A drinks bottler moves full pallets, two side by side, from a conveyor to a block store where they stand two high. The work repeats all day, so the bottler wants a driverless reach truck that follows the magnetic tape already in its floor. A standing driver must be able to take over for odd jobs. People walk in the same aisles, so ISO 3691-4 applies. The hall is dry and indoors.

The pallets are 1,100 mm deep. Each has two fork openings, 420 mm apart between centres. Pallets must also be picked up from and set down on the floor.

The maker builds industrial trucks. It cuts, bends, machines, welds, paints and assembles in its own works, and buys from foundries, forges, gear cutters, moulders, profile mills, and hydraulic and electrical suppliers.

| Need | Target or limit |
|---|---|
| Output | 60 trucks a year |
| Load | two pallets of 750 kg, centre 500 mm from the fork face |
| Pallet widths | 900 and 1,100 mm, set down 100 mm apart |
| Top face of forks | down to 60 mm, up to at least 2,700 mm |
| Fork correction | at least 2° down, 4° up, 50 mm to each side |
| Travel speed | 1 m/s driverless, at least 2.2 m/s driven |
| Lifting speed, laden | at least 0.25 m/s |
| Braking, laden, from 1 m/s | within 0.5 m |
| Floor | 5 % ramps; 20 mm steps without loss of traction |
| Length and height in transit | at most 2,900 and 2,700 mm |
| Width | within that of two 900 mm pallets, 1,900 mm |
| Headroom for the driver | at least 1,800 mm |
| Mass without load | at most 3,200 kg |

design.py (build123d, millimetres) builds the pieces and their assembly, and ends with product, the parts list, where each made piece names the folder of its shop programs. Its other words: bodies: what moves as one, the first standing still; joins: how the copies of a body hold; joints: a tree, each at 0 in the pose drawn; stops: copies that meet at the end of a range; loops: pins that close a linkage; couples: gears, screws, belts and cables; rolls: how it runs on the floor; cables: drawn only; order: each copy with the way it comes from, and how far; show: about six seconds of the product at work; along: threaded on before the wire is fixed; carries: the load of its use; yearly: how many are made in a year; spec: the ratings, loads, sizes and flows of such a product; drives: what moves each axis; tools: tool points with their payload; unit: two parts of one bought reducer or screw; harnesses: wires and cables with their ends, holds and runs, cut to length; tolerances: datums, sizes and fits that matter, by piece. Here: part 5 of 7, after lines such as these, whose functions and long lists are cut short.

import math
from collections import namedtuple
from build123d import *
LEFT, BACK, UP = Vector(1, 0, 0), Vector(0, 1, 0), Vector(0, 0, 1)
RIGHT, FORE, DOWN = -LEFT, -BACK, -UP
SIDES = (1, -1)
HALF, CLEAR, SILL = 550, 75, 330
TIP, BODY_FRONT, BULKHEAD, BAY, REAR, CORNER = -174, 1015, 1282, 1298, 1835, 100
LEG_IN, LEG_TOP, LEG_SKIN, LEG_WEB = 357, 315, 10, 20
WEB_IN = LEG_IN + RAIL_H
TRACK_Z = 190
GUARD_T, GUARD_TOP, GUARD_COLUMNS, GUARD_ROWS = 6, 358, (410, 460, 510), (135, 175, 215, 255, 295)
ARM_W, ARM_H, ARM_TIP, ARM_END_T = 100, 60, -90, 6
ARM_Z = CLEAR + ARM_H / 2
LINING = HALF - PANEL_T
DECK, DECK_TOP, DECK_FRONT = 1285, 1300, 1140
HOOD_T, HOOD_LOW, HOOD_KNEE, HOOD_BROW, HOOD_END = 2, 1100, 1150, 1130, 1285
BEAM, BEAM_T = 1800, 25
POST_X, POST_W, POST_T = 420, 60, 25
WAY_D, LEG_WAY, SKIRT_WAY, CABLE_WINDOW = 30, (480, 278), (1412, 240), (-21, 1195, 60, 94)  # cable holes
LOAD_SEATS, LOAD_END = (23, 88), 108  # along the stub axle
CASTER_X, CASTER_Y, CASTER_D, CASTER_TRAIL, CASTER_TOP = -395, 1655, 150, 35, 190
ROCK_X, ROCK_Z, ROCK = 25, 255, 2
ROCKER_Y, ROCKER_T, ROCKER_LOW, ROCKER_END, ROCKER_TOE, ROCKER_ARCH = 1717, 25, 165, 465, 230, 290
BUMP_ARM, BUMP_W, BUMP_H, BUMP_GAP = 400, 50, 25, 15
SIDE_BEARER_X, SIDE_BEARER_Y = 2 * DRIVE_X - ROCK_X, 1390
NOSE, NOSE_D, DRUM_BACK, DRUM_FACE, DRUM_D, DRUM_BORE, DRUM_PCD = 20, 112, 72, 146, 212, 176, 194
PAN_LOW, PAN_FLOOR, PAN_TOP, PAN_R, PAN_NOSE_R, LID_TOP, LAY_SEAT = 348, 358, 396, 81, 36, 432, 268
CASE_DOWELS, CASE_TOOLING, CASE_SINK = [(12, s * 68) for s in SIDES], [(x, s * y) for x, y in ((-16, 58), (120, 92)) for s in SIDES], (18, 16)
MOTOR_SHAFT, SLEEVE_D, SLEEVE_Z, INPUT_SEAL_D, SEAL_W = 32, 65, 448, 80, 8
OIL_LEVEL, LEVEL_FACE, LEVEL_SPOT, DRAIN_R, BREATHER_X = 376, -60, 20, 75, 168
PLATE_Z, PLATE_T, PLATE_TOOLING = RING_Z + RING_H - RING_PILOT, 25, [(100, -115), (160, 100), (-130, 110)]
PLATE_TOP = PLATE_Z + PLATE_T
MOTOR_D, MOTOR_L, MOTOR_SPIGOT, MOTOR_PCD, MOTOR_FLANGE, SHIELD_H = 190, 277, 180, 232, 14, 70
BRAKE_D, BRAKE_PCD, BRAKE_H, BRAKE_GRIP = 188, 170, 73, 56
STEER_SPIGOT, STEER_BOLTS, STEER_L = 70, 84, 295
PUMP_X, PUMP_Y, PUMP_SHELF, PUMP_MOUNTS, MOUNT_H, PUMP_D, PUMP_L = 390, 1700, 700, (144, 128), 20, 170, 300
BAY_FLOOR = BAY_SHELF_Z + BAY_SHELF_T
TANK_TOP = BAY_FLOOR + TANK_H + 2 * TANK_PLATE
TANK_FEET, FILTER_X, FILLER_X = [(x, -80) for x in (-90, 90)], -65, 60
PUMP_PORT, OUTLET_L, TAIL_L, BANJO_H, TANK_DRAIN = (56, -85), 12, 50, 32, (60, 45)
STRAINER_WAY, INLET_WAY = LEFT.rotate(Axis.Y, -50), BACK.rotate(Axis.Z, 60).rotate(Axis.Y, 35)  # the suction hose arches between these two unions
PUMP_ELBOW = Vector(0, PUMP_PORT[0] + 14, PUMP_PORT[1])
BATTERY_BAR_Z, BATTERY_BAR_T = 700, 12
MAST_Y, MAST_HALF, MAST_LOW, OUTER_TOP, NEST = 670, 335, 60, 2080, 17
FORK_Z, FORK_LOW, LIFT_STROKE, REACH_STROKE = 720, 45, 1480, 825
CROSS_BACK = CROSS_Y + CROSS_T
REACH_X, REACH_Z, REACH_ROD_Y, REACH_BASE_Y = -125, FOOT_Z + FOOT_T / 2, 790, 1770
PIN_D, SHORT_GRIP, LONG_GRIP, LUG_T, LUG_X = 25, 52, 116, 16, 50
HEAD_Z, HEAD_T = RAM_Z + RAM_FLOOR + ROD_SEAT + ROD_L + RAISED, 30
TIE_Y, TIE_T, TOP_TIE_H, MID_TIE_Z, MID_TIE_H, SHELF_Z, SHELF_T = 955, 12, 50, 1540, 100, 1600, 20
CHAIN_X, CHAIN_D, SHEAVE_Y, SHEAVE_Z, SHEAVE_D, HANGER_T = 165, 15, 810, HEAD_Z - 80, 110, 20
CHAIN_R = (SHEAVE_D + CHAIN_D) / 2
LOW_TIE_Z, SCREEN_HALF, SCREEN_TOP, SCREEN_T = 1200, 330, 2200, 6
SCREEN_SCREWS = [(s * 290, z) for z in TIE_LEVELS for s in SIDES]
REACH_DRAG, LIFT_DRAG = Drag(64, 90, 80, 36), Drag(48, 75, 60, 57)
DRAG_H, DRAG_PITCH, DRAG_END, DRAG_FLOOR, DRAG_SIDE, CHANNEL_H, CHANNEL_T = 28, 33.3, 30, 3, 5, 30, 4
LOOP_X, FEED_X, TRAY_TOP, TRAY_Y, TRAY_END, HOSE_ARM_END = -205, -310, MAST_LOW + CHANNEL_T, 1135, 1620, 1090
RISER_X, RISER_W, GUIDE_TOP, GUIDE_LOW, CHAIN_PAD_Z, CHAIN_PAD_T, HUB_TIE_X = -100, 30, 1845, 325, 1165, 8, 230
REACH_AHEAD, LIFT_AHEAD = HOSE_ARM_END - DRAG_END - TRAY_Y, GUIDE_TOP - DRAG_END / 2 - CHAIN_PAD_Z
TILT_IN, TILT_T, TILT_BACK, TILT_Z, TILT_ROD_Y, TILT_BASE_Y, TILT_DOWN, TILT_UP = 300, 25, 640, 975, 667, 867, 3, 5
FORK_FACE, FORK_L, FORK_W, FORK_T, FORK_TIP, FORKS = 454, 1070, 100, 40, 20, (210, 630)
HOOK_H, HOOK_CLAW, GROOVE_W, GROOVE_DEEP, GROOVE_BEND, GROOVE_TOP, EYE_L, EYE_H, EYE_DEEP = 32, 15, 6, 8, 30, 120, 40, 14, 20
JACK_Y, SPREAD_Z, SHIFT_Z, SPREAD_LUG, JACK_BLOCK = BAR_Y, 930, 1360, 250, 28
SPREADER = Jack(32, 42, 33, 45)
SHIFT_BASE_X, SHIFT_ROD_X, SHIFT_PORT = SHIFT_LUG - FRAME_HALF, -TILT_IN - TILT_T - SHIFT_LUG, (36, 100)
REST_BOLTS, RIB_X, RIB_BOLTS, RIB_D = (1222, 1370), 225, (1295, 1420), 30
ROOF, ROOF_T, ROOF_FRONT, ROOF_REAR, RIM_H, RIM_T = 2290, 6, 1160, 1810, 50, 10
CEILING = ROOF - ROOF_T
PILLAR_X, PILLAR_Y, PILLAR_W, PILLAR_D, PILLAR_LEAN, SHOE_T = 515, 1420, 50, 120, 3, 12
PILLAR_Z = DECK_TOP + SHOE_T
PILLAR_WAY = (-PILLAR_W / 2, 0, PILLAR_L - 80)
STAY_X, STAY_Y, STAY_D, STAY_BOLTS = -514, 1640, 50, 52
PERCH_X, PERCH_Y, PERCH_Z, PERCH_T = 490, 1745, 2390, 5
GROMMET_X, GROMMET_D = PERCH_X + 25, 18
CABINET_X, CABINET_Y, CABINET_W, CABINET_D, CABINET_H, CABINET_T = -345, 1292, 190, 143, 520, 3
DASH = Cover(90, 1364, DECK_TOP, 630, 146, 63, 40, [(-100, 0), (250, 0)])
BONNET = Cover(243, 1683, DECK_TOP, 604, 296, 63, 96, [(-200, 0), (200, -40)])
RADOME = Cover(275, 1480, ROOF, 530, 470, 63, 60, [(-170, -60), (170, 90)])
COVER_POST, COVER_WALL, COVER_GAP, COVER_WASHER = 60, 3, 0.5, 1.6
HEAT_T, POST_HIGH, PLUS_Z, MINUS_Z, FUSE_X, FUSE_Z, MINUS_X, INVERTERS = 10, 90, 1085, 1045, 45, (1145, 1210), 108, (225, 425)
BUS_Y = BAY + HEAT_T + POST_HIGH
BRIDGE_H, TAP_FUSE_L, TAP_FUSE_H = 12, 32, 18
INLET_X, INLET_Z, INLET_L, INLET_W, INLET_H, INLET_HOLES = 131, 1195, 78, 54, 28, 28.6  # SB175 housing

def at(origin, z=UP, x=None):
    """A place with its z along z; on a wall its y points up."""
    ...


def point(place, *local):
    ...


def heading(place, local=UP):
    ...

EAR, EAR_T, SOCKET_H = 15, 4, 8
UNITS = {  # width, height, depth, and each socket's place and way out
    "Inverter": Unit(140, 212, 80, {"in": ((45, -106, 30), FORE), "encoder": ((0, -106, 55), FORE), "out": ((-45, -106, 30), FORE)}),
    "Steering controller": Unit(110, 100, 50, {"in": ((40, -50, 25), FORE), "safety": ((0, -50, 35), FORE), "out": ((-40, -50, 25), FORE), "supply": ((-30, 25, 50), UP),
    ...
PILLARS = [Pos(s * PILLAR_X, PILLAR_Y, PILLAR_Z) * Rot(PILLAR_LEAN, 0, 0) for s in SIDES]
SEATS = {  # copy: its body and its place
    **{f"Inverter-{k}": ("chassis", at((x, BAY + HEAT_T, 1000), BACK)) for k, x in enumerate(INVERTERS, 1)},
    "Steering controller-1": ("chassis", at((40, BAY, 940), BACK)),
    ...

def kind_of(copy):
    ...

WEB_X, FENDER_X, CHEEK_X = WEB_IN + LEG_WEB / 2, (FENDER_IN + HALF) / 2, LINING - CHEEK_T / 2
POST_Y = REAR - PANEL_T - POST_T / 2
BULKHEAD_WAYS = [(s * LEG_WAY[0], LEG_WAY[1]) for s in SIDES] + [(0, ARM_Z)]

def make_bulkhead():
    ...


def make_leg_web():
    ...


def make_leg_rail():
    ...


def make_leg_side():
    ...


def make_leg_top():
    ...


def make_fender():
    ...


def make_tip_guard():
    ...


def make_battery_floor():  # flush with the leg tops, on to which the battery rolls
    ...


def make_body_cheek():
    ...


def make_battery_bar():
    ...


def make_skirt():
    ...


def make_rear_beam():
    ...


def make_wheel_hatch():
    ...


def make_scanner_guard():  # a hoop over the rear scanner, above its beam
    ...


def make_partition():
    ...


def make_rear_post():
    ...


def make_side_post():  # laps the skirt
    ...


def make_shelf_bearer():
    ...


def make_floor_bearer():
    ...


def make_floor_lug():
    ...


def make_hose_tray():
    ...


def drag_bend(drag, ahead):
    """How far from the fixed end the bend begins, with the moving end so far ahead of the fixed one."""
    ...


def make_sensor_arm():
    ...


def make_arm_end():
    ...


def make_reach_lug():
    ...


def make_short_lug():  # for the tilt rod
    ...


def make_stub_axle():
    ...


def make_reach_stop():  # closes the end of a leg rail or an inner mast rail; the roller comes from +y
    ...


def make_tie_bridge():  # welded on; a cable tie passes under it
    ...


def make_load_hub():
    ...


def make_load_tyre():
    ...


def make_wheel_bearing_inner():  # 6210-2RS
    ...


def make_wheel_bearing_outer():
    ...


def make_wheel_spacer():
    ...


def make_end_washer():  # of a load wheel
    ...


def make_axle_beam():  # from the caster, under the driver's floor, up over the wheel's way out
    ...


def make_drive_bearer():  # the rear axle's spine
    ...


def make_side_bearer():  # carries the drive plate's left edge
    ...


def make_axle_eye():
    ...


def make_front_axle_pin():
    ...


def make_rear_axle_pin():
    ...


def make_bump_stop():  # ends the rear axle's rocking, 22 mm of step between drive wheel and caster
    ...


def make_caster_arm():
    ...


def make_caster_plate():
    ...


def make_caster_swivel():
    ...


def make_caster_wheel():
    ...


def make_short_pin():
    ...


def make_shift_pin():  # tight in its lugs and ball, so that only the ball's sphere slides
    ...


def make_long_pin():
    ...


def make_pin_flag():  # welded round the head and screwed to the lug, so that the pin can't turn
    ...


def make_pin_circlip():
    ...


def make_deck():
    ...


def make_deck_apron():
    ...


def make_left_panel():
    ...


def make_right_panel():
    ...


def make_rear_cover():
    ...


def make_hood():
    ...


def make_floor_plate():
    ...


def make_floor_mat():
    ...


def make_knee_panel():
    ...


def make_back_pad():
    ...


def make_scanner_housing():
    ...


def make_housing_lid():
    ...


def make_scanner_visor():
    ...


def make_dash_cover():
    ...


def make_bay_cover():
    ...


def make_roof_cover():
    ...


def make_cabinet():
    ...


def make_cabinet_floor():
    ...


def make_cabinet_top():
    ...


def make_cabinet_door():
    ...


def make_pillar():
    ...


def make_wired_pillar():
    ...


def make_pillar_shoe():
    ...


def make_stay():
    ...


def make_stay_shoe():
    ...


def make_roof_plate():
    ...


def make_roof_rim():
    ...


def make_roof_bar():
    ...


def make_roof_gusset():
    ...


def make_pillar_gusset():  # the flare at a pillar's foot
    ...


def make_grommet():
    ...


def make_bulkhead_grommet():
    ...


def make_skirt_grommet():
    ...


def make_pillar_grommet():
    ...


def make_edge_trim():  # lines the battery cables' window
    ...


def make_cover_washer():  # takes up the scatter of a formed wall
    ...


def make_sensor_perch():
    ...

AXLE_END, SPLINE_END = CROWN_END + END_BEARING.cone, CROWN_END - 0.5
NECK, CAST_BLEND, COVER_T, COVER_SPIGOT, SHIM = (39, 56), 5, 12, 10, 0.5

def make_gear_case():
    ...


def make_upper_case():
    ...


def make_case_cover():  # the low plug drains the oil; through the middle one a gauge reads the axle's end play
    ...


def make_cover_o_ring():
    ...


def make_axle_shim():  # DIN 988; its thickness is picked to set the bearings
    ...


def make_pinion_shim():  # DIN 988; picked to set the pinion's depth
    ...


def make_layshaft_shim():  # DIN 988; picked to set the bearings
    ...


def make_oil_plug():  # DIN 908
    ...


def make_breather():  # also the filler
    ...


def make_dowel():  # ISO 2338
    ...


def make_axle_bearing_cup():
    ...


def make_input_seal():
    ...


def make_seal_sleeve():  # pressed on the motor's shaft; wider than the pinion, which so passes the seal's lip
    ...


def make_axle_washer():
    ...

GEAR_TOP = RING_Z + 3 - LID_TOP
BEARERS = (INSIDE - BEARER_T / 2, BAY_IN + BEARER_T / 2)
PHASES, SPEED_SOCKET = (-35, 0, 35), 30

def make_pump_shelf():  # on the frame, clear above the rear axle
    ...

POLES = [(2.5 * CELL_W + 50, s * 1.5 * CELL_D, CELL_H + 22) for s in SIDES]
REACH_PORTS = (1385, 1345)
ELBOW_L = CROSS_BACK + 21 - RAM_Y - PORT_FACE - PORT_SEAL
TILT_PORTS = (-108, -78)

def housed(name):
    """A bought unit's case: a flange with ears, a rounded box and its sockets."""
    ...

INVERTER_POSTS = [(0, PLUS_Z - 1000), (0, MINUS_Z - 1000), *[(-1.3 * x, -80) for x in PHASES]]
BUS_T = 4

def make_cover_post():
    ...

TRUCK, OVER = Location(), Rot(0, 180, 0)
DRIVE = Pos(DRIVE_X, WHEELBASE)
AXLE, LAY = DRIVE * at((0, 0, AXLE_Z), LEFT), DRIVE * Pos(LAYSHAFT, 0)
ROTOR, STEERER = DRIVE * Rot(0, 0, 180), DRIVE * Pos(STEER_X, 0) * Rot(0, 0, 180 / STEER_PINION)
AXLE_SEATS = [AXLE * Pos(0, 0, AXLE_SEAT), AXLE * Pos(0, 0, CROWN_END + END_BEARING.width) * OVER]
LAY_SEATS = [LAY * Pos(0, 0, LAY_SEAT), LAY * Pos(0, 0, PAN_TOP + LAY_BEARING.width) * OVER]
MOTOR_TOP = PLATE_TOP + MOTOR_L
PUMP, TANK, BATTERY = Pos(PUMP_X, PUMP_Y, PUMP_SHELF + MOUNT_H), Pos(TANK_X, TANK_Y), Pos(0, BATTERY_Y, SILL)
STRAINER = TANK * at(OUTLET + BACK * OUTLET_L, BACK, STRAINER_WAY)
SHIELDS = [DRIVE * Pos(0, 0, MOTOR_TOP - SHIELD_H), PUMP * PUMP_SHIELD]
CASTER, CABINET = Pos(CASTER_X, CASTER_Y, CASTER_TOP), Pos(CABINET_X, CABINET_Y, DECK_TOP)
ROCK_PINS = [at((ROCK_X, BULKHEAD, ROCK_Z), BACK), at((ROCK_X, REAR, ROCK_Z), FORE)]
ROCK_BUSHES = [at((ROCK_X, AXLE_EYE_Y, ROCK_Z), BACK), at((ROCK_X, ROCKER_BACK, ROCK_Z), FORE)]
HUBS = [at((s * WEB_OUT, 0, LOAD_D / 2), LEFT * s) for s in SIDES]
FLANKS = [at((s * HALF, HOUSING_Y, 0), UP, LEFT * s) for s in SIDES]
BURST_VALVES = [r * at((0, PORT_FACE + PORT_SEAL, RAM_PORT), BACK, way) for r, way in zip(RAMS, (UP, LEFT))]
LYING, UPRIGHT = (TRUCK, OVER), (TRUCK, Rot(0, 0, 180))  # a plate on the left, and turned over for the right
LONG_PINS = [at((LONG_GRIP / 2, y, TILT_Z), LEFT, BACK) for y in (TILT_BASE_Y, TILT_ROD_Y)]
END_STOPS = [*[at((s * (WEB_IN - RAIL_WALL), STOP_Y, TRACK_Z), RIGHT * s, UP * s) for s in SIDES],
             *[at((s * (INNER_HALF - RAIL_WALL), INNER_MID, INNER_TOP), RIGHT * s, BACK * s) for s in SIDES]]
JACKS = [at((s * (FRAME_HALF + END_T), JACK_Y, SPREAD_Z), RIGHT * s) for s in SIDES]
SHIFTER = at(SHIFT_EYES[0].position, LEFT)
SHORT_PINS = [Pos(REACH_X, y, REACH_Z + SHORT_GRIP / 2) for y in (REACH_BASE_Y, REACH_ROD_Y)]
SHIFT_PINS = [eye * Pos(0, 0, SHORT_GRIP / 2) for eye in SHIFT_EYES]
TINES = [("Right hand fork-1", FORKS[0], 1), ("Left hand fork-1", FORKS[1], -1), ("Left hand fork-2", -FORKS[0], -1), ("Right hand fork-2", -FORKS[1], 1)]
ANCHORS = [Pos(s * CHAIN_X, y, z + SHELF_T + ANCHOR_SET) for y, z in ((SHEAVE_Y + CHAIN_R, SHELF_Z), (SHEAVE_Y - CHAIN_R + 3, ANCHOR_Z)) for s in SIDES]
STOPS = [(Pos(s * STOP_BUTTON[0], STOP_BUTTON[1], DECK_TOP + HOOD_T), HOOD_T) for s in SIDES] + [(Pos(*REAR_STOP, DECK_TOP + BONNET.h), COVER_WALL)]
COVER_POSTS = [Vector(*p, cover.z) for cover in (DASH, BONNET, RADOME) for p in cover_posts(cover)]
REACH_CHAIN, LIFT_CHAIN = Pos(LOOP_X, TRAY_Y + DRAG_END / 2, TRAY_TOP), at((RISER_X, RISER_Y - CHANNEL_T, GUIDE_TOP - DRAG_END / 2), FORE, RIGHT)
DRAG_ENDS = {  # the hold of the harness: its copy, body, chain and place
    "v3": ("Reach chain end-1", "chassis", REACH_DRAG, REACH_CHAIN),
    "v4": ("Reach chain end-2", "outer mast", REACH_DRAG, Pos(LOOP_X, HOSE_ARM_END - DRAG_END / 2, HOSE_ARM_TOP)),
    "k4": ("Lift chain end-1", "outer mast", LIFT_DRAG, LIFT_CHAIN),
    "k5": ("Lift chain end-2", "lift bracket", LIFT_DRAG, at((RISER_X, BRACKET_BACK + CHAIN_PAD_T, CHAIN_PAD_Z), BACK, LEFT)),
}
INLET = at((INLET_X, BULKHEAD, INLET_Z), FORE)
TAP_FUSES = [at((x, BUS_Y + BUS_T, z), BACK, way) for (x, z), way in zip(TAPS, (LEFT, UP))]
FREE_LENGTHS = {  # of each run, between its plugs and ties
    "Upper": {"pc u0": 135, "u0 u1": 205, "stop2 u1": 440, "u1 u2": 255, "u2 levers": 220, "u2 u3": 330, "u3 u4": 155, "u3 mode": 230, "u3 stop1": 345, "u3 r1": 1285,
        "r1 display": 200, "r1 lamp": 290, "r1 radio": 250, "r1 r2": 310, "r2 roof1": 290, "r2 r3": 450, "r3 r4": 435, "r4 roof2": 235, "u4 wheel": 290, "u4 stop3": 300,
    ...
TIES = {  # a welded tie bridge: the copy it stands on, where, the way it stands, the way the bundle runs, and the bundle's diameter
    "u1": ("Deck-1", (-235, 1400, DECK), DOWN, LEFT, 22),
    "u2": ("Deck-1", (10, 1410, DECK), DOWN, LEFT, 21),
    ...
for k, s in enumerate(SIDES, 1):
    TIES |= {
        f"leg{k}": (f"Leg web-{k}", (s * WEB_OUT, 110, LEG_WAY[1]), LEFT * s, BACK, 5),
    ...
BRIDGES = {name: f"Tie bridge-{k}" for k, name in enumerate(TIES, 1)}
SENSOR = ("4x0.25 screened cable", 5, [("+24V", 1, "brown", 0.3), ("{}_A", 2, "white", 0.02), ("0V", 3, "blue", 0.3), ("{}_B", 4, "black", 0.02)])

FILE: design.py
CAN = ("4x0.75 twisted-pair screened robot cable", 7, [("+24V", 2, "red", 3), ("0V", 3, "black", 3), ("CAN_H", 4, "white", 0.05), ("CAN_L", 5, "blue", 0.05)])
SWITCH = ("3x0.14 flex cable", 3.6, [("+24V", 1, "brown", 0.05), ("0V", 3, "blue", 0.05), ("{}", 4, "black", 0.02)])
TRUNK = ("5x0.25 robot cable", 5.5, [("+24V", 1, "brown", 0.2), ("{}_TIP1", 2, "white", 0.02), ("0V", 3, "blue", 0.2), ("{}_TIP2", 4, "black", 0.02), ("{}_PALLET", 5, "grey", 0.02)])
STOP = ("4x0.5 flex cable", 5.6, [("{}_11", 1, "brown", 0.02), ("{}_12", 2, "white", 0.02), ("{}_21", 3, "blue", 0.02), ("{}_22", 4, "black", 0.02)])
SCANNER = ("8x0.25 screened cable", 6, [("+24V", 2, "brown", 0.3), ("0V", 7, "blue", 0.3), ("{}_OSSD1", 5, "grey", 0.02), ("{}_OSSD2", 6, "pink", 0.02),
                                        *[(f"{{}}_FIELD{k}", p, c, 0.02) for k, (p, c) in enumerate(((1, "white"), (3, "green"), (4, "yellow"), (8, "red")), 1)]])
TORQUE_OFF = ("5x0.25 screened cable", 5.2, [("STO_A", 1, "brown", 0.05), ("STO_B", 2, "white", 0.05), ("0V", 3, "blue", 0.1), ("ANGLE_A", 4, "black", 0.02), ("ANGLE_B", 5, "grey", 0.02)])
CONTACTOR = ("4x0.75 flex cable", 6.4, [("{}", 1, "brown", 1), ("0V", 2, "blue", 1), ("{}_MIRROR1", 3, "white", 0.02), ("{}_MIRROR2", 4, "black", 0.02)])
KEY = ("2x0.5 flex cable", 4.8, [("KEY_FEED", 1, "brown", 0.1), ("KEY_RELAY", 4, "black", 0.1)])
COIL = ("2x0.75 flex cable", 5.4, [("{}", 1, "brown", 2.5), ("0V", 3, "blue", 2.5)])
SUPPLY = ("2x1.5 flex cable", 6.6, [("+24V_MAIN", 1, "red", 12.5), ("0V", 2, "black", 12.5)])
PC_SUPPLY = ("5x1 flex cable", 7.5, [("+24V_PC", 1, "red", 1.1), ("+24V", 2, "orange", 3), ("+24V_ROOF", 3, "brown", 1.8), ("+24V_BODY", 4, "grey", 1.8), ("0V", 5, "black", 7.7)])
SAFETY_SUPPLY = ("5x1 flex cable", 7.5, [("+24V_SAFE", 1, "red", 5.2), ("+24V_SCAN", 2, "brown", 1.5), ("+24V_NEAR", 3, "grey", 1.5), ("0V", 4, "black", 5.2), ("0V", 5, "blue", 3)])
LINK = ("3x0.25 screened cable", 4.6, SENSOR[2][1:])
FEED = ("2x2.5 flex cable", 7.8, [("{}", 1, "red", 10), ("B-", 2, "black", 10)])
SERVO = ("9x1.5 screened flex cable", 10.5, [*[("{}_" + p, k, c, 9) for k, (p, c) in enumerate(zip("UVW", ("brown", "black", "grey")), 1)],
                                          *[("{}_" + p, k, c + " 0.25 mm2", 0.05) for k, (p, c) in enumerate(zip(("5V", "GND", "A", "B"), ("red", "blue", "white", "yellow")), 4)],
                                          ("{}_BRAKE1", 8, "violet 0.5 mm2", 0.5), ("{}_BRAKE2", 9, "pink 0.5 mm2", 0.5)])
VALVES = ("LIFT", "LOWER", "OUT", "IN", "AUX")
SOLENOIDS = ("6x0.75 flex cable", 7.5, [("+24VS", 1, "red", 2.5), *[(v, k, c, 1.2) for k, (v, c) in enumerate(zip(VALVES, ("brown", "black", "grey", "white", "blue")), 2)]])
HOSE = {dn: (f"black hydraulic hose DN{dn} 210 bar, SAE 100R17", d, []) for dn, d in ((4, 8.5), (6, 11), (10, 15), (12, 19))}
SUCTION = ("black oil suction hose DN19 with crimped swivel nuts", 27, [])
TAPED, TIED, SLEEVED, CHAINED = {"cover": "tape"}, {"cover": "ties"}, {"cover": "sleeve"}, {"chain": True}


def socket(copy, by="M12 4", name="plug", row=None):
    place, (spot, out) = SEATS[copy][1], UNITS[kind_of(copy)].sockets[name]
    return {"on": copy, "by": by, "at": point(place, *(Vector(spot) + out * SOCKET_H)), "out": heading(place, out),
            **({"row": row} if row else {}), **({} if by == "fitting" else {"keyed": f"label {copy} {name}"})}


def port(copy, name):
    return socket(copy, "fitting", name)


def end(copy, by, spot, out, **more):
    return {"on": copy, "by": by, "at": spot, "out": out, **more}


def cable_lug(copy, x, z, out):
    """A cable lug under a bus bar's bolt, pulled to the side of its hole."""
    return end(copy, "ring M8", Vector(x, BUS_Y + BUS_T, z) + out * 0.7, out, row=BACK)


def fused_lug(copy, place):
    return end(copy, "ring M8", point(place, TAP_FUSE_L + 0.7, 0, TAP_FUSE_H), heading(place, LEFT), row=BACK)


def fed(kind, branch):
    """The same cable on a fused or current-limited branch of the 24 V."""
    name, d, cores = kind
    return name, d, [(f"+24V_{branch}" if net == "+24V" else net, *rest) for net, *rest in cores]


def harness(name, after, ends, runs, leads=(), wires=(), holds=None, covers=()):
    """runs: from, guide points, to. leads: kind, from, to; a many-pole plug takes its cores in turn. covers: kind, and the ties that it runs between."""
    holds, used, cables, laid = dict(holds or {}), {}, [], []
    for a, *way, b in runs:
        for tie in {a, b} & TIES.keys():
            _, spot, up, along, d = TIES[tie]
            holds[tie] = {"tie": BRIDGES[tie], "at": Vector(spot) + up * (BRIDGE_H + d / 2), "along": along}
        via = [a, FREE_LENGTHS.get(name, {}).get(f"{a} {b}", 0), *way, b]
        laid.append(next(({"via": via} | cover for cover, between in covers if {a, b} <= set(between.split())), via))

    def pin_at(plug, net, own):
        if "nets" in ends[plug]:
            return str(ends[plug]["nets"][net].pop(0))
        used[plug] = used.get(plug, 0) + 1
        return str(own if ends[plug]["by"].split()[0] in ("M8", "M12") else used[plug])

    for (kind, d, cores), a, b, *signal in leads:
        nets = [(net.format(*signal or [b.upper()]), *rest) for net, *rest in cores]
        cables.append({"kind": kind, "d": d, "from": a, "to": b} | ({"cores": [[n, pin_at(a, n, p), pin_at(b, n, p), *r] for n, p, *r in nets]} if cores else {}))
    return {"name": name, "after": after, "ends": {n: {k: v for k, v in e.items() if k != "nets"} for n, e in ends.items()}, "holds": dict(sorted(holds.items())),
            "runs": laid, "cables": cables, "wires": list(wires)}


def jumper(name, after, kind, a, b, *way):
    return harness(name, after, {"a": a, "b": b}, [("a", *way, "b")], [(kind, "a", "b", name.upper().replace(" ", "_"))])


def round_bend(place, drag, ahead):
    """Points along the bend of an energy chain."""
    return [point(place, 0, drag_bend(drag, ahead) + y * drag.radius, DRAG_H / 2 + z * drag.radius) for y, z in ((0, 0), (1, 1), (0, 2))]


def breakout(spot, along):
    return {"at": spot, "along": along}


def board_plug(ref, **nets):
    return {"board": "Valve board-1", "ref": ref, "nets": nets}


# Rails
#   B+ 48 V, battery, 100 A mean and 300 A peak: SB175 plug, 250 A fuse, main contactor, copper bars to both inverters
#   48 V from ahead of the contactor, 20 A, through a 40 A fuse on the stud: fuse box, whose relay the key switch closes (2 A fuse); behind the relay 15 A to the steering controller,
#   10 A to the converter, and 3 A through 33 ohm to the plus bar, which charges the inverters before the contactor closes; a 5 A fuse on the bar guards that wire's other end
#   +24V_MAIN, converter, 12.5 A, 1.5 mm2 to the branch fuses: 7.5 A +24V_SAFE (safety controller, brake, contactor, valves; 0.75 mm2), 4 A +24V (CAN nodes; 0.75 mm2),
#   3 A +24V_PC, and 2 A each +24V_ROOF, _BODY, _SCAN and _NEAR (sensors; 0.25 mm2), which pass through computer and safety controller on their own pins
#   the sensor ports of inverters, mast hub, tilt valve and selector valve are limited to 0.5 A each (0.14 and 0.25 mm2), so a crushed lead takes nothing else down
#   +24VS, the safety controller's output, 2.5 A: valve coils, switched by the valve board
# Drives
#   traction motor, pump motor: an inverter each, three 35 mm2 leads and an encoder cable; steering motor: steering controller, one hybrid cable
#   brake, contactor coil, the steering's safe torque off, the scanners' choice of field: the safety controller's outputs
#   stop buttons, five scanners, side and tip sensors, pedal, second speed sensor, steering angle, the contactor's mirror contact: its inputs
#   rams and reach cylinder: valve block; tilt cylinder: tilt valve; shift and spread cylinders: a 4/3 section each of the selector valve; both on the feed and return hoses
#   CAN: computer, steering controller, inverters, valve board, mast hub, tilt valve, selector valve
#   guide sensors, reach encoder, controls, roof units: computer; lift encoder, camera: mast hub; fork sensors: selector valve's node
#   stroke sensors of the tilt, shift and spread cylinders: the node of their valve
# A stop button or a scanner drops contactor, brake and +24VS at once; without +24VS no oil reaches the carriage's valves.
# The steering, fed from ahead of the contactor, holds its angle until the truck stands (safe stop 1); whenever its torque goes off its own brake falls in,
# and holds 2 N m x 50 x 96 / 18 = 530 N m against the 75 N m with which the travel brake twists the gearbox.
# The brake gives 75 N m x 17.9 / 0.1715 m = 7.8 kN, 18 % of the laden weight.
PC, SAFETY, BAY_OPEN, PANELS_OFF, CARRIAGE_ON = "Guidance computer-1", "Safety controller-1", "Battery bar-1", "@hood", "@backrest"
BUS_PINS = {"+24V": 1, "0V": 2, "CAN_H": 3, "CAN_L": 4}
HARNESSES = [
    harness("Upper", PANELS_OFF, {
        "pc": socket(PC, "D-sub 37", "upper", LEFT), "safety": socket(SAFETY, "Micro-Fit 2x6", "upper", LEFT),
        **{f"stop{k}": end(f"Stop button-{k}", "ferrule", point(p, 0, 0, -47), DOWN, pitch=3, row=LEFT) for k, (p, _) in enumerate(STOPS, 1)},
        "levers": socket("Lever unit-1"), "wheel": socket("Steering sensor-1"), "link": socket("Optical link-1"), "mode": socket("Mode panel-1"), "display": socket("Display-1"),
        "lamp": socket("Lamp housing-1", "M8 4"), "radio": socket("Radio-1"), "roof1": socket("Roof sensor-1", "M8 4"), "roof2": socket("Roof sensor-2", "M8 4"),
        "key": socket("Mode panel-1", name="key"), "relay": socket("Fuse box-1", "Deutsch 2", "key")},
        [("pc", "u0"), ("safety", "u0"), ("u0", (-335, 1392, 1285), "u1"), ("stop2", (-495, 1270, 1195), (-470, 1350, 1215), (-350, 1400, 1245), "u1"), ("u1", "u2"),
         ("u2", (90, 1420, 1230), (110, 1395, 1195), "levers"), ("u2", "u3"), ("u3", (395, 1450, 1262), "u4"), ("u4", (330, 1620, 1200), "wheel"), ("u4", (415, 1720, 1240), "stop3"),
         ("u4", (420, 1590, 1150), "link"), ("u3", (450, 1418, 1262), "mode"), ("u3", (470, 1370, 1225), (495, 1280, 1195), "stop1"),
         ("u3", (470, 1420, 1245), (515, 1420, 1330), (522, 1378, 2140), (490, 1373, 2205), "r1"), ("r1", "display"), ("r1", (340, 1370, 2200), (390, 1310, 2125), "lamp"),
         ("r1", (290, 1450, 2205), "radio"), ("r1", (335, 1450, 2262), "r2"), ("r2", (450, 1735, 2230), (510, 1745, 2250), "roof1"), ("r2", (330, 1765, 2265), "r3"), ("r3", "r4"),
         ("r4", (-460, 1752, 2235), (-510, 1745, 2250), "roof2"), ("u3", (450, 1428, 1262), "key"), ("u3", (405, 1405, 1245), (410, 1345, 1220), "relay")],
        [*[(STOP, "safety", f"stop{k}") for k in (1, 2, 3)], *[(fed(SENSOR, "BODY"), "pc", n) for n in ("levers", "wheel", "link")],
         *[(fed(SENSOR, "ROOF"), "pc", n) for n in ("mode", "display", "lamp", "radio", "roof1", "roof2")], (KEY, "key", "relay")],
        holds={"u0": breakout((CABINET_X, 1390, 1380), UP)}, covers=[(TAPED, "u0 u1 u2 u3 r1")]),
    harness("Main", PANELS_OFF, {
        "pc": socket(PC, "Mini-Fit 2x12", "main", BACK), "safety": socket(SAFETY, "Mini-Fit 2x10", "main", BACK), "field": socket(SAFETY, "D-sub 50", "field", BACK),
        "flanks": socket(SAFETY, "Micro-Fit 2x8", "flanks", BACK), **{f"flank{k}": socket(f"Flank scanner-{k}", "M12 8") for k in (1, 2)},
        "fuses": socket("Branch fuses-1", "Mini-Fit 2x5", "out", UP), "contactor": socket("Contactor-1", "Deutsch 4", "coil"), "pedal": socket("Pedal-1"),
        "brake": end("Brake-1", "lead", point(DRIVE * Rot(0, 0, -50), 0, -BRAKE_D / 2, MOTOR_TOP + 30), heading(Rot(0, 0, -50), FORE)), "steer": socket("Steering controller-1", "M12 5", "in"), "pump": socket("Inverter-2", "M12 5", "out"),
        "board": board_plug("J1", **{"+24V": [1], "0V": [2, 6], "CAN_H": [3], "CAN_L": [4], "+24VS": [5]}),
        "reach": socket("Wire encoder-1"), "guide1": socket("Guide sensor-1"), "guide2": socket("Guide sensor-2"),
        "sto": socket("Steering controller-1", "M12 5", "safety"), "speed": end("Traction shield-1", "M8 4", point(SHIELDS[0], SPEED_SOCKET, -MOTOR_D / 2 - 14, 30), FORE, exit=DOWN, keyed="label speed"),
        **{f"scanner{k}": socket(copy, "M12 8") for k, copy in enumerate(("Laser scanner-1", "Laser scanner-2", "Rear scanner-1"), 1)},
        **{f"{n}{k}": socket(f"{copy}-{k}") for k in (1, 2) for n, copy in (("side", "Side sensor"), ("tip", "Tip sensor"))}},
        [("pc", "m0"), ("safety", "m0"), ("field", "m0"), ("flanks", "m0"), ("m0", "m1"), ("m1", "m2"), ("m1", (-350, 1365, 1030), (-220, 1402, 990), "fuses"),
         ("m1", (-340, 1375, 1085), (-100, 1375, 1085), "contactor"), ("m2", "board"), ("m2", (-370, 1322, 800), "b1"), ("m2", "m3"), ("b1", "steer"), ("b1", "b2"),
         ("b1", (20, 1350, 775), (110, 1385, 805), "brake"), ("b1", "sto"), ("b3", (470, 1330, 730), (420, 1355, 655), (305, 1372, 665), "speed"),
         ("b2", "b3"), ("b3", "pump"), ("b3", (475, 1318, 700), "l1"), ("b1", (-30, 1318, 700), "f1"), ("f1", (-24, 1335, 330), (-20, 1395, 225), "reach"),
         ("f1", (-36, 1330, 300), (-36, 1355, 180), (-12, 1335, 115), (0, 1285, ARM_Z), *[(36 * (-1) ** n, 1100 - 190 * n, 90) for n in range(6)], "guide1"),
         ("f1", (-36, 1370, 280), (-34, 1480, 140), "f2"), ("f2", "guide2"), ("f2", (10, 1690, 130), (110, 1715, 165), "scanner3"),
         ("m3", (-400, 1400, 480), (-170, 1405, 345), "pedal"), ("m3", "m4"),
         *[run for k, s, tie in ((1, 1, "l1"), (2, -1, "m4")) for run in (
             (tie, (s * 480, 1325, 305), (s * 480, 1280, 278), (s * 460, 700, 278), f"leg{k}"), (f"leg{k}", (s * 448, -90, 282), f"tip{k}"), (tie, (s * 485, 1380, 265), (s * 540, *SKIRT_WAY), f"h{k}"),
             (f"h{k}", (s * 690, 1480, 350), f"scanner{k}"), (f"h{k}", (s * 665, 1500, 310), f"side{k}"), (f"h{k}", (s * 700, 1418, 230), (s * 748, 1470, 210), f"flank{k}"))]],
        [(PC_SUPPLY, "fuses", "pc"), (SAFETY_SUPPLY, "fuses", "safety"), (CAN, "pc", "steer"), (CAN, "pump", "board"), (LINK, "pc", "safety"), (COIL, "safety", "board", "+24VS"),
         (CONTACTOR, "safety", "contactor"), (COIL, "safety", "brake"), (fed(SENSOR, "NEAR"), "safety", "pedal"), *[(fed(SENSOR, "BODY"), "pc", n) for n in ("reach", "guide1", "guide2")],
         *[(fed(SENSOR, "NEAR"), "field", f"{n}{k}") for k in (1, 2) for n in ("side", "tip")], *[(fed(SCANNER, "SCAN"), "field", f"scanner{k}") for k in (1, 2, 3)],
         *[(fed(SCANNER, "SCAN"), "flanks", f"flank{k}") for k in (1, 2)], (TORQUE_OFF, "field", "sto"), (fed(SENSOR, "NEAR"), "field", "speed")],
        holds={"m0": breakout((CABINET_X, 1332, 1380), UP), **{f"h{k}": breakout((s * 600, *SKIRT_WAY), LEFT) for k, s in enumerate(SIDES, 1)}},
        covers=[(TAPED, "m0 m1 m2 m3 b1 b2 b3 f1")]),
    harness("Battery leads", BAY_OPEN, {
        "plus": end("Battery cells-1", "lead", point(BATTERY, *POLES[0]), UP), "minus": end("Battery cells-1", "lead", point(BATTERY, *POLES[1]), UP),
        "plug": end("Battery socket-1", "SB175", point(INLET, INLET_L / 2, 0, INLET_H / 2), LEFT, row=UP)},
        [("plus", "plug"), ("minus", "plug")], wires=[["B+", "plus.1", "plug.1", "50 mm2 flex red", 100], ["B-", "minus.1", "plug.2", "50 mm2 flex black", 100]]),
    harness("Power", BAY_OPEN, {
        "plug": end("Battery socket-1", "lead", point(INLET, -INLET_L / 2, 0, INLET_H / 2), RIGHT, row=DOWN, pitch=26),
        "plus": cable_lug("Main fuse-1", FUSE_X, FUSE_Z[1], RIGHT), "minus": cable_lug("Minus bar-1", MINUS_X, MINUS_Z, RIGHT)},
        [("plug", (40, 1250, 1210), (-14, 1290, 1215), "plus"), ("plug", (30, 1245, 1180), (-20, 1290, 1175), (-25, 1410, 1140), (10, 1425, 1050), "minus")],
        wires=[["B+", "plug.1", "plus.1", "50 mm2 flex red", 100], ["B-", "plug.2", "minus.1", "50 mm2 flex black", 100]]),
    harness("Fuse feed", BAY_OPEN, {
        "plus": fused_lug("Feed fuse-1", TAP_FUSES[0]), "minus": cable_lug("Minus bar-1", INVERTERS[1], MINUS_Z, LEFT),
        "box": socket("Fuse box-1", "SB50", "in")},
        [("plus", "box"), ("minus", (470, 1420, 1110), (350, 1430, 1190), "box")],
        wires=[["B+", "plus.1", "box.1", "16 mm2 flex red", 20], ["B-", "minus.1", "box.2", "16 mm2 flex black", 20]]),
    harness("Precharge", BAY_OPEN, {"box": socket("Fuse box-1", "Deutsch 2", "precharge"), "bar": fused_lug("Precharge fuse-1", TAP_FUSES[1])},
            [("box", "bar")], wires=[["PRECHARGE", "box.1", "bar.1", "1.5 mm2 flex red", 1.5]]),
    *[harness(f"{motor} phase {phase}", BAY_OPEN, {
        "a": end(f"Inverter-{k + 1}", "ring M8", point(SEATS[f"Inverter-{k + 1}"][1], *post, POST_HIGH), UP, row=BACK),
        "b": end(host, "ring M8", point(SHIELDS[k], d / 2 + 16, y if k else -y, 30), UP, row=heading(SHIELDS[k], LEFT))},
        [("a", *([] if k else [(270 + y, 1450 - y / 2, 1010), (362, 1500 - y, 930), (372, 1500 - y, 840)]), "b")], wires=[[f"{motor.upper()}_{phase}", "a.1", "b.1", "35 mm2 flex black", 75]])
      for k, (motor, host, d) in enumerate((("Traction", "Traction shield-1", MOTOR_D), ("Pump", "Pump motor-1", PUMP_D)))
      for phase, y, post in zip("UVW", PHASES, INVERTER_POSTS[2:])],
    jumper("Traction encoder", BAY_OPEN, fed(SENSOR, "TRACTION"), socket("Inverter-1", name="encoder"), end("Traction shield-1", "M8 4", point(SHIELDS[0], 0, -MOTOR_D / 2 - 14, 30), FORE, exit=DOWN, keyed="label encoder"),
           (235, 1372, 655), (165, 1365, 670), (190, 1362, 770)),
    jumper("Pump encoder", BAY_OPEN, fed(SENSOR, "PUMP"), socket("Inverter-2", name="encoder"), end("Pump motor-1", "M8 4", point(SHIELDS[1], 0, PUMP_D / 2 + 14, 30), LEFT, exit=FORE),
           (450, 1410, 790), (495, 1510, 860), (503, 1590, 965)),
    jumper("Steering feed", BAY_OPEN, FEED, socket("Fuse box-1", "M12 power 4", "steering"), socket("Steering controller-1", "M12 power 4", "supply"), (180, 1470, 1090)),
    jumper("Converter feed", BAY_OPEN, FEED, socket("Fuse box-1", "M12 power 4", "converter"), socket("DC converter-1", "M12 power 4", "in"), (20, 1328, 1255)),
    jumper("Steering motor", BAY_OPEN, SERVO, socket("Steering controller-1", "M23 9", "motor"),
           end("Steering motor-1", "M23 9", point(STEERER, 0, 0, PLATE_TOP + STEER_L + SOCKET_H), UP, exit=BACK), (30, 1545, 975), (55, 1622, 905)),
    jumper("Converter output", BAY_OPEN, SUPPLY, socket("DC converter-1", "Deutsch 2", "out"), socket("Branch fuses-1", "Deutsch 2", "in")),
    jumper("Bus 1", BAY_OPEN, CAN, socket("Steering controller-1", "M12 5", "out"), socket("Inverter-1", "M12 5", "in")),
    jumper("Bus 2", BAY_OPEN, CAN, socket("Inverter-1", "M12 5", "out"), socket("Inverter-2", "M12 5", "in")),
    jumper("Valve coils", BAY_OPEN, SOLENOIDS, board_plug("J3", **{net: [p] for net, p, *_ in SOLENOIDS[2]}), socket("Valve block-1", "Deutsch 6", "coils")),
    jumper("Suction hose", BAY_OPEN, SUCTION, end("Gear pump-1", "fitting", point(PUMP, PUMP_ELBOW + INLET_WAY * TAIL_L), INLET_WAY),
           end("Suction strainer-1", "fitting", point(STRAINER, TAIL_L, 0, BANJO_H / 2), STRAINER_WAY), (200, 1808, 705)),
    jumper("Pressure hose", BAY_OPEN, HOSE[12], end("Gear pump-1", "fitting", point(PUMP, 0, -PUMP_PORT[0], PUMP_PORT[1]), FORE), port("Valve block-1", "P"),
           (420, 1450, 605), (320, 1350, 575), (0, 1342, 570)),
    jumper("Return hose", BAY_OPEN, HOSE[12], port("Valve block-1", "T"), end("Return filter-1", "fitting", point(TANK, FILTER_X, -50, TANK_TOP + 28), FORE),
           (-25, 1400, 640), (-28, 1520, 850), (-10, 1580, 1050)),
    *[jumper(f"Reach hose {n}", BAY_OPEN, HOSE[6], port("Valve block-1", n), end("Reach barrel-1", "fitting", (REACH_X, y, REACH_Z + 54), UP)) for n, y in zip("BA", REACH_PORTS)],
    *[harness(f"Ram hose {n}", CARRIAGE_ON, {
        "a": port("Lowering valve-1", n), "b": end(f"Burst valve-{k}", "fitting", point(BURST_VALVES[k - 1], 15, 0, ELBOW_L), heading(BURST_VALVES[k - 1], LEFT))}, runs, [(HOSE[6], "a", "b")])
      for k, n, runs in ((1, "left", [("a", (105, 968, 340), (182, 968, 400), (262, 968, 320), "b")]), (2, "right", [("a", "x1"), ("x1", "b")]))],
    harness("Mast feed", CARRIAGE_ON, {
        **{n: port("Valve block-1", n) for n in ("lift", "feed", "return")}, "board": board_plug("J2", **{n: [p] for n, p in BUS_PINS.items()}), "rams": port("Lowering valve-1", "in"),
        "hub in": socket("Mast hub-1", "M12 5", "in"), "hub out": socket("Mast hub-1", "M12 5", "out"),
        "tilt feed": port("Tilt valve-1", "feed"), "tilt return": port("Tilt valve-1", "return"), "tilt bus": socket("Tilt valve-1", "M12 5", "in")},
        [("lift", "v0"), ("feed", "v0"), ("return", "v0"), ("board", (-365, 1360, 780), (-365, 1355, 520), "v0"), ("v0", (-297, 1331, 310), "v1"), ("v1", "v2"),
         ("v2", (-295, 1055, 250), (-258, 1022, 178), (-220, 1055, 108), "v3"), ("v3", *round_bend(REACH_CHAIN, REACH_DRAG, REACH_AHEAD), "v4"), ("v4", (-120, 985, 250), "rams"),
         ("v4", (-195, 975, 290), (-160, 942, 390), "k0"), ("k0", "k1"), ("k1", "k2"), ("k2", "k3"), ("k3", (RISER_X, 1025, 1750), (RISER_X, 1035, 1850), (RISER_X, 970, 1908), "k4"),
         ("k4", *round_bend(LIFT_CHAIN, LIFT_DRAG, LIFT_AHEAD), "k5"), *[("k5", (-70, 765, 1250), (10, 785, 1270), (80, 787, 1190), n) for n in ("tilt feed", "tilt return", "tilt bus")],
         ("k2", (-55, 992, 1380), (100, 990, 1545), "k6"), *[("k6", (305, 1005, 1680), (315, 1060, 1805), n) for n in ("hub in", "hub out")]],
        [(HOSE[10], "lift", "rams"), (HOSE[6], "feed", "tilt feed"), (HOSE[6], "return", "tilt return"), (CAN, "board", "hub in"), (CAN, "hub out", "tilt bus")],
        holds={"v0": breakout((-284, 1362, 392), UP),
               **{hold: {"tie": copy, "at": point(place, 0, 0, DRAG_H / 2), "along": heading(place, BACK)} for hold, (copy, *_, place) in DRAG_ENDS.items()}},
        covers=[(CHAINED, "v3 v4"), (CHAINED, "k4 k5"), (TIED, "v0 v1 v2 v3")]),
    jumper("Lift encoder", CARRIAGE_ON, fed(SENSOR, "HEIGHT"), socket("Mast hub-1", name="encoder"), socket("Wire encoder-2"), (300, 1080, 1830), (90, 1050, 1610)),
    jumper("Camera", CARRIAGE_ON, fed(SENSOR, "CAMERA"), socket("Mast hub-1", name="camera"), socket("Mast camera-1"), (415, 1020, 1930)),
    *[jumper(f"Tilt hose {n}", CARRIAGE_ON, HOSE[4], port("Tilt valve-1", n), end("Tilt barrel-1", "fitting", (0, TILT_BASE_Y + y, TILT_Z - 44), DOWN)) for n, y in zip("AB", TILT_PORTS)],
    jumper("Tilt stroke", CARRIAGE_ON, fed(SWITCH, "TILT"), socket("Tilt valve-1", "M8 4", "stroke"), end("Tilt barrel-1", "lead", (0, TILT_BASE_Y - 45, TILT_Z - 36.5), DOWN), (60, 810, 825)),
    harness("Carriage", CARRIAGE_ON, {
        **{n: port("Tilt valve-1", n) for n in "PT"}, **{f"{n} in": port("Selector valve-1", n) for n in "PT"},
        "bus": socket("Tilt valve-1", "M12 5", "out"), "bus in": socket("Selector valve-1", "M12 5", "in")},
        [*[(n, "c1") for n in ("P", "T", "bus")], ("c1", (75, 760, 1390), "c2"), *[("c2", f"{n} in") for n in ("P", "T", "bus")]],
        [(HOSE[4], "P", "P in"), (HOSE[4], "T", "T in"), (CAN, "bus", "bus in")], covers=[(SLEEVED, "c1 c2")]),
]
for k, s in enumerate(SIDES, 1):
    ports = (("A", 14), ("B", -14), ("S", 0))
    lines = [(f"{n}{k}", f"Spread barrel-{k}", point(JACKS[k - 1], x, SPREADER.flange, -JACK_BLOCK / 2), UP, n == "S") for n, x in ports]
    lines += [(f"{n}3", "Shift barrel-1", point(SHIFTER, x, *SHIFT_PORT), LEFT, n == "S") for n, x in ports if s < 0]
    splitter = f"Sensor splitter-{k}"
    HARNESSES += [
        harness(f"Jack hoses {k}", CARRIAGE_ON, {**{n: socket("Selector valve-1", "M8 4" if sensor else "fitting", n) for n, *_, sensor in lines},
                                                 **{f"{n} jack": end(b, "lead" if sensor else "fitting", p, out) for n, b, p, out, sensor in lines}},
                [*[(n, (s * RIB_X, 504, 1450), f"near{k}") for n, *_ in lines], (f"near{k}", f"far{k}"), (f"far{k}", (s * 765, 490, 1405), (s * 765, 510, 1280), f"end{k}"),
                 *[(f"near{k}" if "3" in n else f"end{k}", f"{n} jack") for n, *_ in lines]],
                [(fed(SWITCH, n) if sensor else HOSE[4], n, f"{n} jack", f"STROKE_{n}") for n, *_, sensor in lines], covers=[(TIED, f"near{k} far{k}")]),
        harness(f"Fork trunk {k}", CARRIAGE_ON, {"a": socket("Selector valve-1", "M12 5", f"sensors{k}"), "b": socket(splitter, "M12 5", f"top{-s}")},
                [("a", (s * 280, 499, 1415), (s * 315, 497, 1375), f"rib{k}"), (f"rib{k}", (s * 125, 498, 1335), (s * 65, 499, 1275), (s * 125, 501, 1215), f"tab{k}"),
                 (f"tab{k}", (s * 385, 484, 1185), "b")], [(fed(TRUNK, f"FORKS{k}"), "a", "b", f"FORKS{k}")]),
        jumper(f"Pallet {k}", CARRIAGE_ON, fed(SWITCH, f"FORKS{k}"), socket(splitter, "M8 4", "pallet"), socket(f"Pallet switch-{k}", "M8 4")),
    ]

for k, (tine, x, s) in enumerate(TINES, 1):
    groove = Vector(x + s * (FORK_W / 2 - GROOVE_DEEP + 2.5), 0, FORK_Z - FORK_TIP / 2)
    heel = groove + BACK * (FORK_FACE + FORK_T / 2)
    potted = [*[(groove + BACK * (FORK_FACE - y), BACK) for y in (950, 530, 70)], (heel + UP * 60, UP)]
    HARNESSES.append(harness(f"Fork tip {k}", CARRIAGE_ON, {
        "eye": end(f"Fork eye-{k}", "lead", groove + BACK * (FORK_FACE - FORK_L + EYE_L - 1), BACK), "plug": socket(f"Sensor splitter-{1 if x > 0 else 2}", "M8 4", f"tip{-s}")},
        [("eye", "g1"), ("g1", "g2"), ("g2", "g3"), ("g3", heel + Vector(0, -0.3, 0.3) * GROOVE_BEND, "g4"), ("g4", "plug")], [(fed(SWITCH, f"FORKS{1 if x > 0 else 2}"), "eye", "plug", f"TIP{k}")],
        holds={f"g{n}": {"by": "glue", "on": tine, "at": spot, "along": way} for n, (spot, way) in enumerate(potted, 1)}))

# The two encoders' measuring wires, and before them two BL544 leaf chains from the outer mast over the sheaves to the lift bracket, drawn round
CABLES = [
    *[{"d": CHAIN_D, "finish": "blackened steel", "through": [
        ["outer mast", point(ANCHORS[k], 0, 0, 36), UP], ["inner mast", (s * CHAIN_X, SHEAVE_Y + CHAIN_R, SHEAVE_Z), UP], ["inner mast", (s * CHAIN_X, SHEAVE_Y, SHEAVE_Z + CHAIN_R), FORE],
        ["inner mast", (s * CHAIN_X, SHEAVE_Y - CHAIN_R, SHEAVE_Z), DOWN], ["lift bracket", point(ANCHORS[k + 2], 0, 0, 36), DOWN]]} for k, s in enumerate(SIDES)],
    {"d": 1, "finish": "stainless steel", "through": [["chassis", point(SEATS["Wire encoder-1"][1], 0, -15, 58), FORE], ["outer mast", point(SEATS["Wire encoder-1"][1], 0, -15, BULKHEAD - CROSS_BACK), FORE]]},
    {"d": 1, "finish": "stainless steel", "through": [["outer mast", point(SEATS["Wire encoder-2"][1], 0, 35, 30), UP], ["inner mast", (0, TIE_Y - 30, HEAD_Z), UP]]},
]


def seated(name, piece=None):
    piece = piece or housed(name)
    return [place * piece for copy, (_, place) in SEATS.items() if kind_of(copy) == name]


def copies(piece, places):
    return [place * piece for place in places]


def pair(piece, x, y=0, z=0):
    return [Pos(s * x, y, z) * piece for s in SIDES]


if __name__ == "__main__":
    assembly = Compound(children=[
        TRUCK * make_bulkhead(),  # Bulkhead-1
        *pair(make_leg_web(), WEB_X),  # Leg web
        *copies(make_leg_rail(), [at((s * WEB_IN, TIP, TRACK_Z), BACK, LEFT * s) for s in SIDES]),  # Leg rail
        *pair(make_leg_side(), HALF - LEG_SKIN / 2),  # Leg side
        *copies(make_leg_top(), [Pos(0, 0, LEG_TOP - LEG_SKIN / 2) * t for t in LYING]),  # Leg top
        *pair(make_fender(), FENDER_X, 0, LEG_TOP),  # Fender
        *copies(make_tip_guard(), [Pos(0, TIP - GUARD_T / 2) * t for t in UPRIGHT]),  # Tip guard
        TRUCK * make_battery_floor(),  # Battery floor-1
        *pair(make_body_cheek(), CHEEK_X),  # Body cheek
        Pos(0, BODY_FRONT + HOOD_T, BATTERY_BAR_Z) * make_battery_bar(),  # Battery bar-1
        TRUCK * make_skirt(),  # Skirt-1
        TRUCK * make_rear_beam(),  # Rear beam-1
        TRUCK * make_wheel_hatch(),  # Wheel hatch-1
        *seated("Rear scanner", make_scanner_guard()),  # Scanner guard
        TRUCK * make_partition(),  # Partition-1
        Pos(POST_X, POST_Y) * make_rear_post(),  # Rear post-1
        TRUCK * make_side_post(),  # Side post-1
        *copies(make_shelf_bearer(), [Pos(x, 0) for x in BEARERS]),  # Shelf bearer
        TRUCK * make_pump_shelf(),  # Pump shelf-1
        TRUCK * make_floor_bearer(),  # Floor bearer-1
        TRUCK * make_floor_lug(),  # Floor lug-1
        at((LOOP_X, TRAY_Y, MAST_LOW), BACK) * make_hose_tray(),  # Hose tray-1
        at((0, ARM_TIP, ARM_Z), BACK) * make_sensor_arm(),  # Sensor arm-1
        TRUCK * make_arm_end(),  # Arm end-1
        at((REACH_X, REACH_BASE_Y, REACH_Z), UP, FORE) * make_reach_lug(),  # Reach lug-1
        *copies(make_short_lug(), [at((s * LUG_X, TILT_ROD_Y, TILT_Z), LEFT, BACK) for s in SIDES]),  # Short lug
        *copies(make_bump_stop(), [Pos(ROCK_X + BUMP_ARM, POST_Y - POST_T / 2, PLATE_Z), Pos(ROCK_X - BUMP_ARM, BEAM, ROCKER_TOE)]),  # Bump stop
        *copies(make_stub_axle(), HUBS),  # Stub axle
        *copies(make_reach_stop(), END_STOPS[:2]),  # Reach stop
        *copies(make_reach_stop(), END_STOPS[2:]),  # Lift stop
        *copies(make_tie_bridge(), [at(spot, up, along) for _, spot, up, along, _ in TIES.values()]),  # Tie bridge
        *copies(make_load_hub(), HUBS),  # Load hub
        *copies(make_load_tyre(), [h * Pos(0, 0, 65.5) for h in HUBS]),  # Load tyre
        *copies(make_wheel_bearing_inner(), [h * Pos(0, 0, z) for h in HUBS for z in LOAD_SEATS]),  # Wheel bearing inner ring
        *copies(make_wheel_bearing_outer(), [h * Pos(0, 0, z) for h in HUBS for z in LOAD_SEATS]),  # Wheel bearing outer ring
        *copies(make_wheel_spacer(), [h * Pos(0, 0, LOAD_SEATS[0] + 20) for h in HUBS]),  # Wheel spacer
        *copies(make_end_washer(), [h * Pos(0, 0, LOAD_END) for h in HUBS]),  # End washer
        AXLE * Pos(0, 0, AXLE_END) * make_axle_washer(),  # Axle washer-1
        CASTER * make_caster_arm(),  # Caster arm-1
        TRUCK * make_axle_beam(),  # Axle beam-1
        Pos(ROCK_X, 0) * make_drive_bearer(),  # Drive bearer-1
        Pos(SIDE_BEARER_X, 0) * make_side_bearer(),  # Side bearer-1
        ROCK_BUSHES[0] * make_axle_eye(),  # Axle eye-1
        ROCK_PINS[0] * make_front_axle_pin(),  # Front axle pin-1
        ROCK_PINS[1] * make_rear_axle_pin(),  # Rear axle pin-1
        CASTER * make_caster_plate(),  # Caster plate-1
        CASTER * make_caster_swivel(),  # Caster swivel-1
        *copies(make_caster_wheel(), [at((CASTER_X + s * 38, CASTER_Y + CASTER_TRAIL, CASTER_D / 2), LEFT) for s in SIDES]),  # Caster wheel
        *copies(make_short_pin(), SHORT_PINS),  # Short pin
        *copies(make_shift_pin(), SHIFT_PINS),  # Shift pin
        *copies(make_long_pin(), LONG_PINS),  # Long pin
        *copies(make_pin_flag(), LONG_PINS),  # Pin flag
        *copies(make_pin_circlip(), [p * Pos(0, 0, -grip - 1.55) for pins, grip in ((SHORT_PINS + SHIFT_PINS, SHORT_GRIP), (LONG_PINS, LONG_GRIP)) for p in pins]),  # Pin circlip
        TRUCK * make_deck(),  # Deck-1
        TRUCK * make_deck_apron(),  # Deck apron-1
        TRUCK * make_left_panel(),  # Left panel-1
        TRUCK * make_right_panel(),  # Right panel-1
        TRUCK * make_rear_cover(),  # Rear cover-1
        TRUCK * make_hood(),  # Hood-1
        TRUCK * make_floor_plate(),  # Floor plate-1
        TRUCK * make_floor_mat(),  # Floor mat-1
        TRUCK * make_knee_panel(),  # Knee panel-1
        Pos(-LINING, 1575, 1040) * make_back_pad(),  # Back pad-1
        *copies(make_scanner_housing(), FLANKS),  # Scanner housing
        *copies(make_housing_lid(), FLANKS),  # Housing lid
        *copies(make_scanner_visor(), FLANKS),  # Scanner visor
        Pos(DASH[:3]) * make_dash_cover(),  # Dash cover-1
        Pos(BONNET[:3]) * make_bay_cover(),  # Bay cover-1
        Pos(RADOME[:3]) * make_roof_cover(),  # Roof cover-1
        *copies(make_cover_post(), [Pos(p) for p in COVER_POSTS]),  # Cover post
        *copies(make_cover_washer(), [Pos(p + UP * (COVER_POST + COVER_WALL)) for p in COVER_POSTS] + [at((x, TIE_Y + TIE_T + SCREEN_T, z), BACK) for x, z in SCREEN_SCREWS]),  # Cover washer
        CABINET * make_cabinet(),  # Cabinet-1
        CABINET * make_cabinet_floor(),  # Cabinet floor-1
        CABINET * Pos(0, 0, CABINET_H - 10) * make_cabinet_top(),  # Cabinet top-1
        CABINET * make_cabinet_door(),  # Cabinet door-1
        PILLARS[0] * make_wired_pillar(),  # Wired pillar-1
        PILLARS[1] * make_pillar(),  # Pillar-1
        *copies(make_pillar_shoe(), [Pos(0, 0, DECK_TOP + SHOE_T / 2) * t for t in LYING]),  # Pillar shoe
        Pos(STAY_X, STAY_Y, PILLAR_Z) * make_stay(),  # Stay-1
        Pos(STAY_X, STAY_Y, DECK_TOP) * make_stay_shoe(),  # Stay shoe-1
        TRUCK * make_roof_plate(),  # Roof plate-1
        TRUCK * make_roof_rim(),  # Roof rim-1
        Pos(0, ROOF_FRONT + RIM_T / 2, CEILING - RIM_H / 2) * make_roof_bar(),  # Roof bar-1
        *pair(make_roof_gusset(), HALF - RIM_T / 2),  # Roof gusset
        *pair(make_pillar_gusset(), PILLAR_X + PILLAR_W / 2 + 3),  # Pillar gusset
        *copies(make_sensor_perch(), [at((s * PERCH_X, PERCH_Y, ROOF), UP, LEFT * s) for s in SIDES]),  # Sensor perch
        *pair(make_grommet(), GROMMET_X, PERCH_Y, CEILING),  # Grommet
        *copies(make_bulkhead_grommet(), [at((x, BAY, z), FORE) for x, z in BULKHEAD_WAYS]),  # Bulkhead grommet
        *copies(make_skirt_grommet(), [at((s * HALF, *SKIRT_WAY), RIGHT * s) for s in SIDES]),  # Skirt grommet
        PILLARS[0] * at(PILLAR_WAY, LEFT) * make_pillar_grommet(),  # Pillar grommet-1
        at((CABLE_WINDOW[0], BAY, CABLE_WINDOW[1]), FORE) * make_edge_trim(),  # Edge trim-1
        DRIVE * make_gear_case(),  # Gear case-1
        DRIVE * Pos(0, 0, PAN_TOP) * make_upper_case(),  # Upper case-1
        AXLE * Pos(0, 0, DRUM_FACE) * make_case_cover(),  # Case cover-1
        AXLE * Pos(0, 0, DRUM_FACE - 5) * make_cover_o_ring(),  # Cover O ring-1
        AXLE_SEATS[1] * Pos(0, 0, -SHIM) * make_axle_shim(),  # Axle shim-1
        LAY_SEATS[0] * Pos(0, 0, -SHIM) * make_pinion_shim(),  # Pinion shim-1
        LAY_SEATS[1] * Pos(0, 0, -SHIM) * make_layshaft_shim(),  # Layshaft shim-1
        *copies(make_oil_plug(), [AXLE * Pos(0, 0, DRUM_FACE + 38), AXLE * Pos(0, -DRAIN_R, DRUM_FACE + COVER_T), DRIVE * at((LEVEL_FACE, 0, OIL_LEVEL), RIGHT),
                                  TANK * at((*TANK_DRAIN, BAY_FLOOR), DOWN)]),  # Oil plug
        DRIVE * Pos(BREATHER_X, 0, LID_TOP) * make_breather(),  # Breather-1
        DRIVE * Pos(0, 0, LID_TOP + GEAR_TOP) * OVER * make_input_seal(),  # Input seal-1
        DRIVE * Pos(0, 0, SLEEVE_Z) * make_seal_sleeve(),  # Seal sleeve-1
        *copies(make_dowel(), [DRIVE * Pos(*p, PAN_TOP - 11) for p in CASE_DOWELS]),  # Dowel
        AXLE_SEATS[0] * make_axle_bearing_cup(),  # Axle bearing cup-1
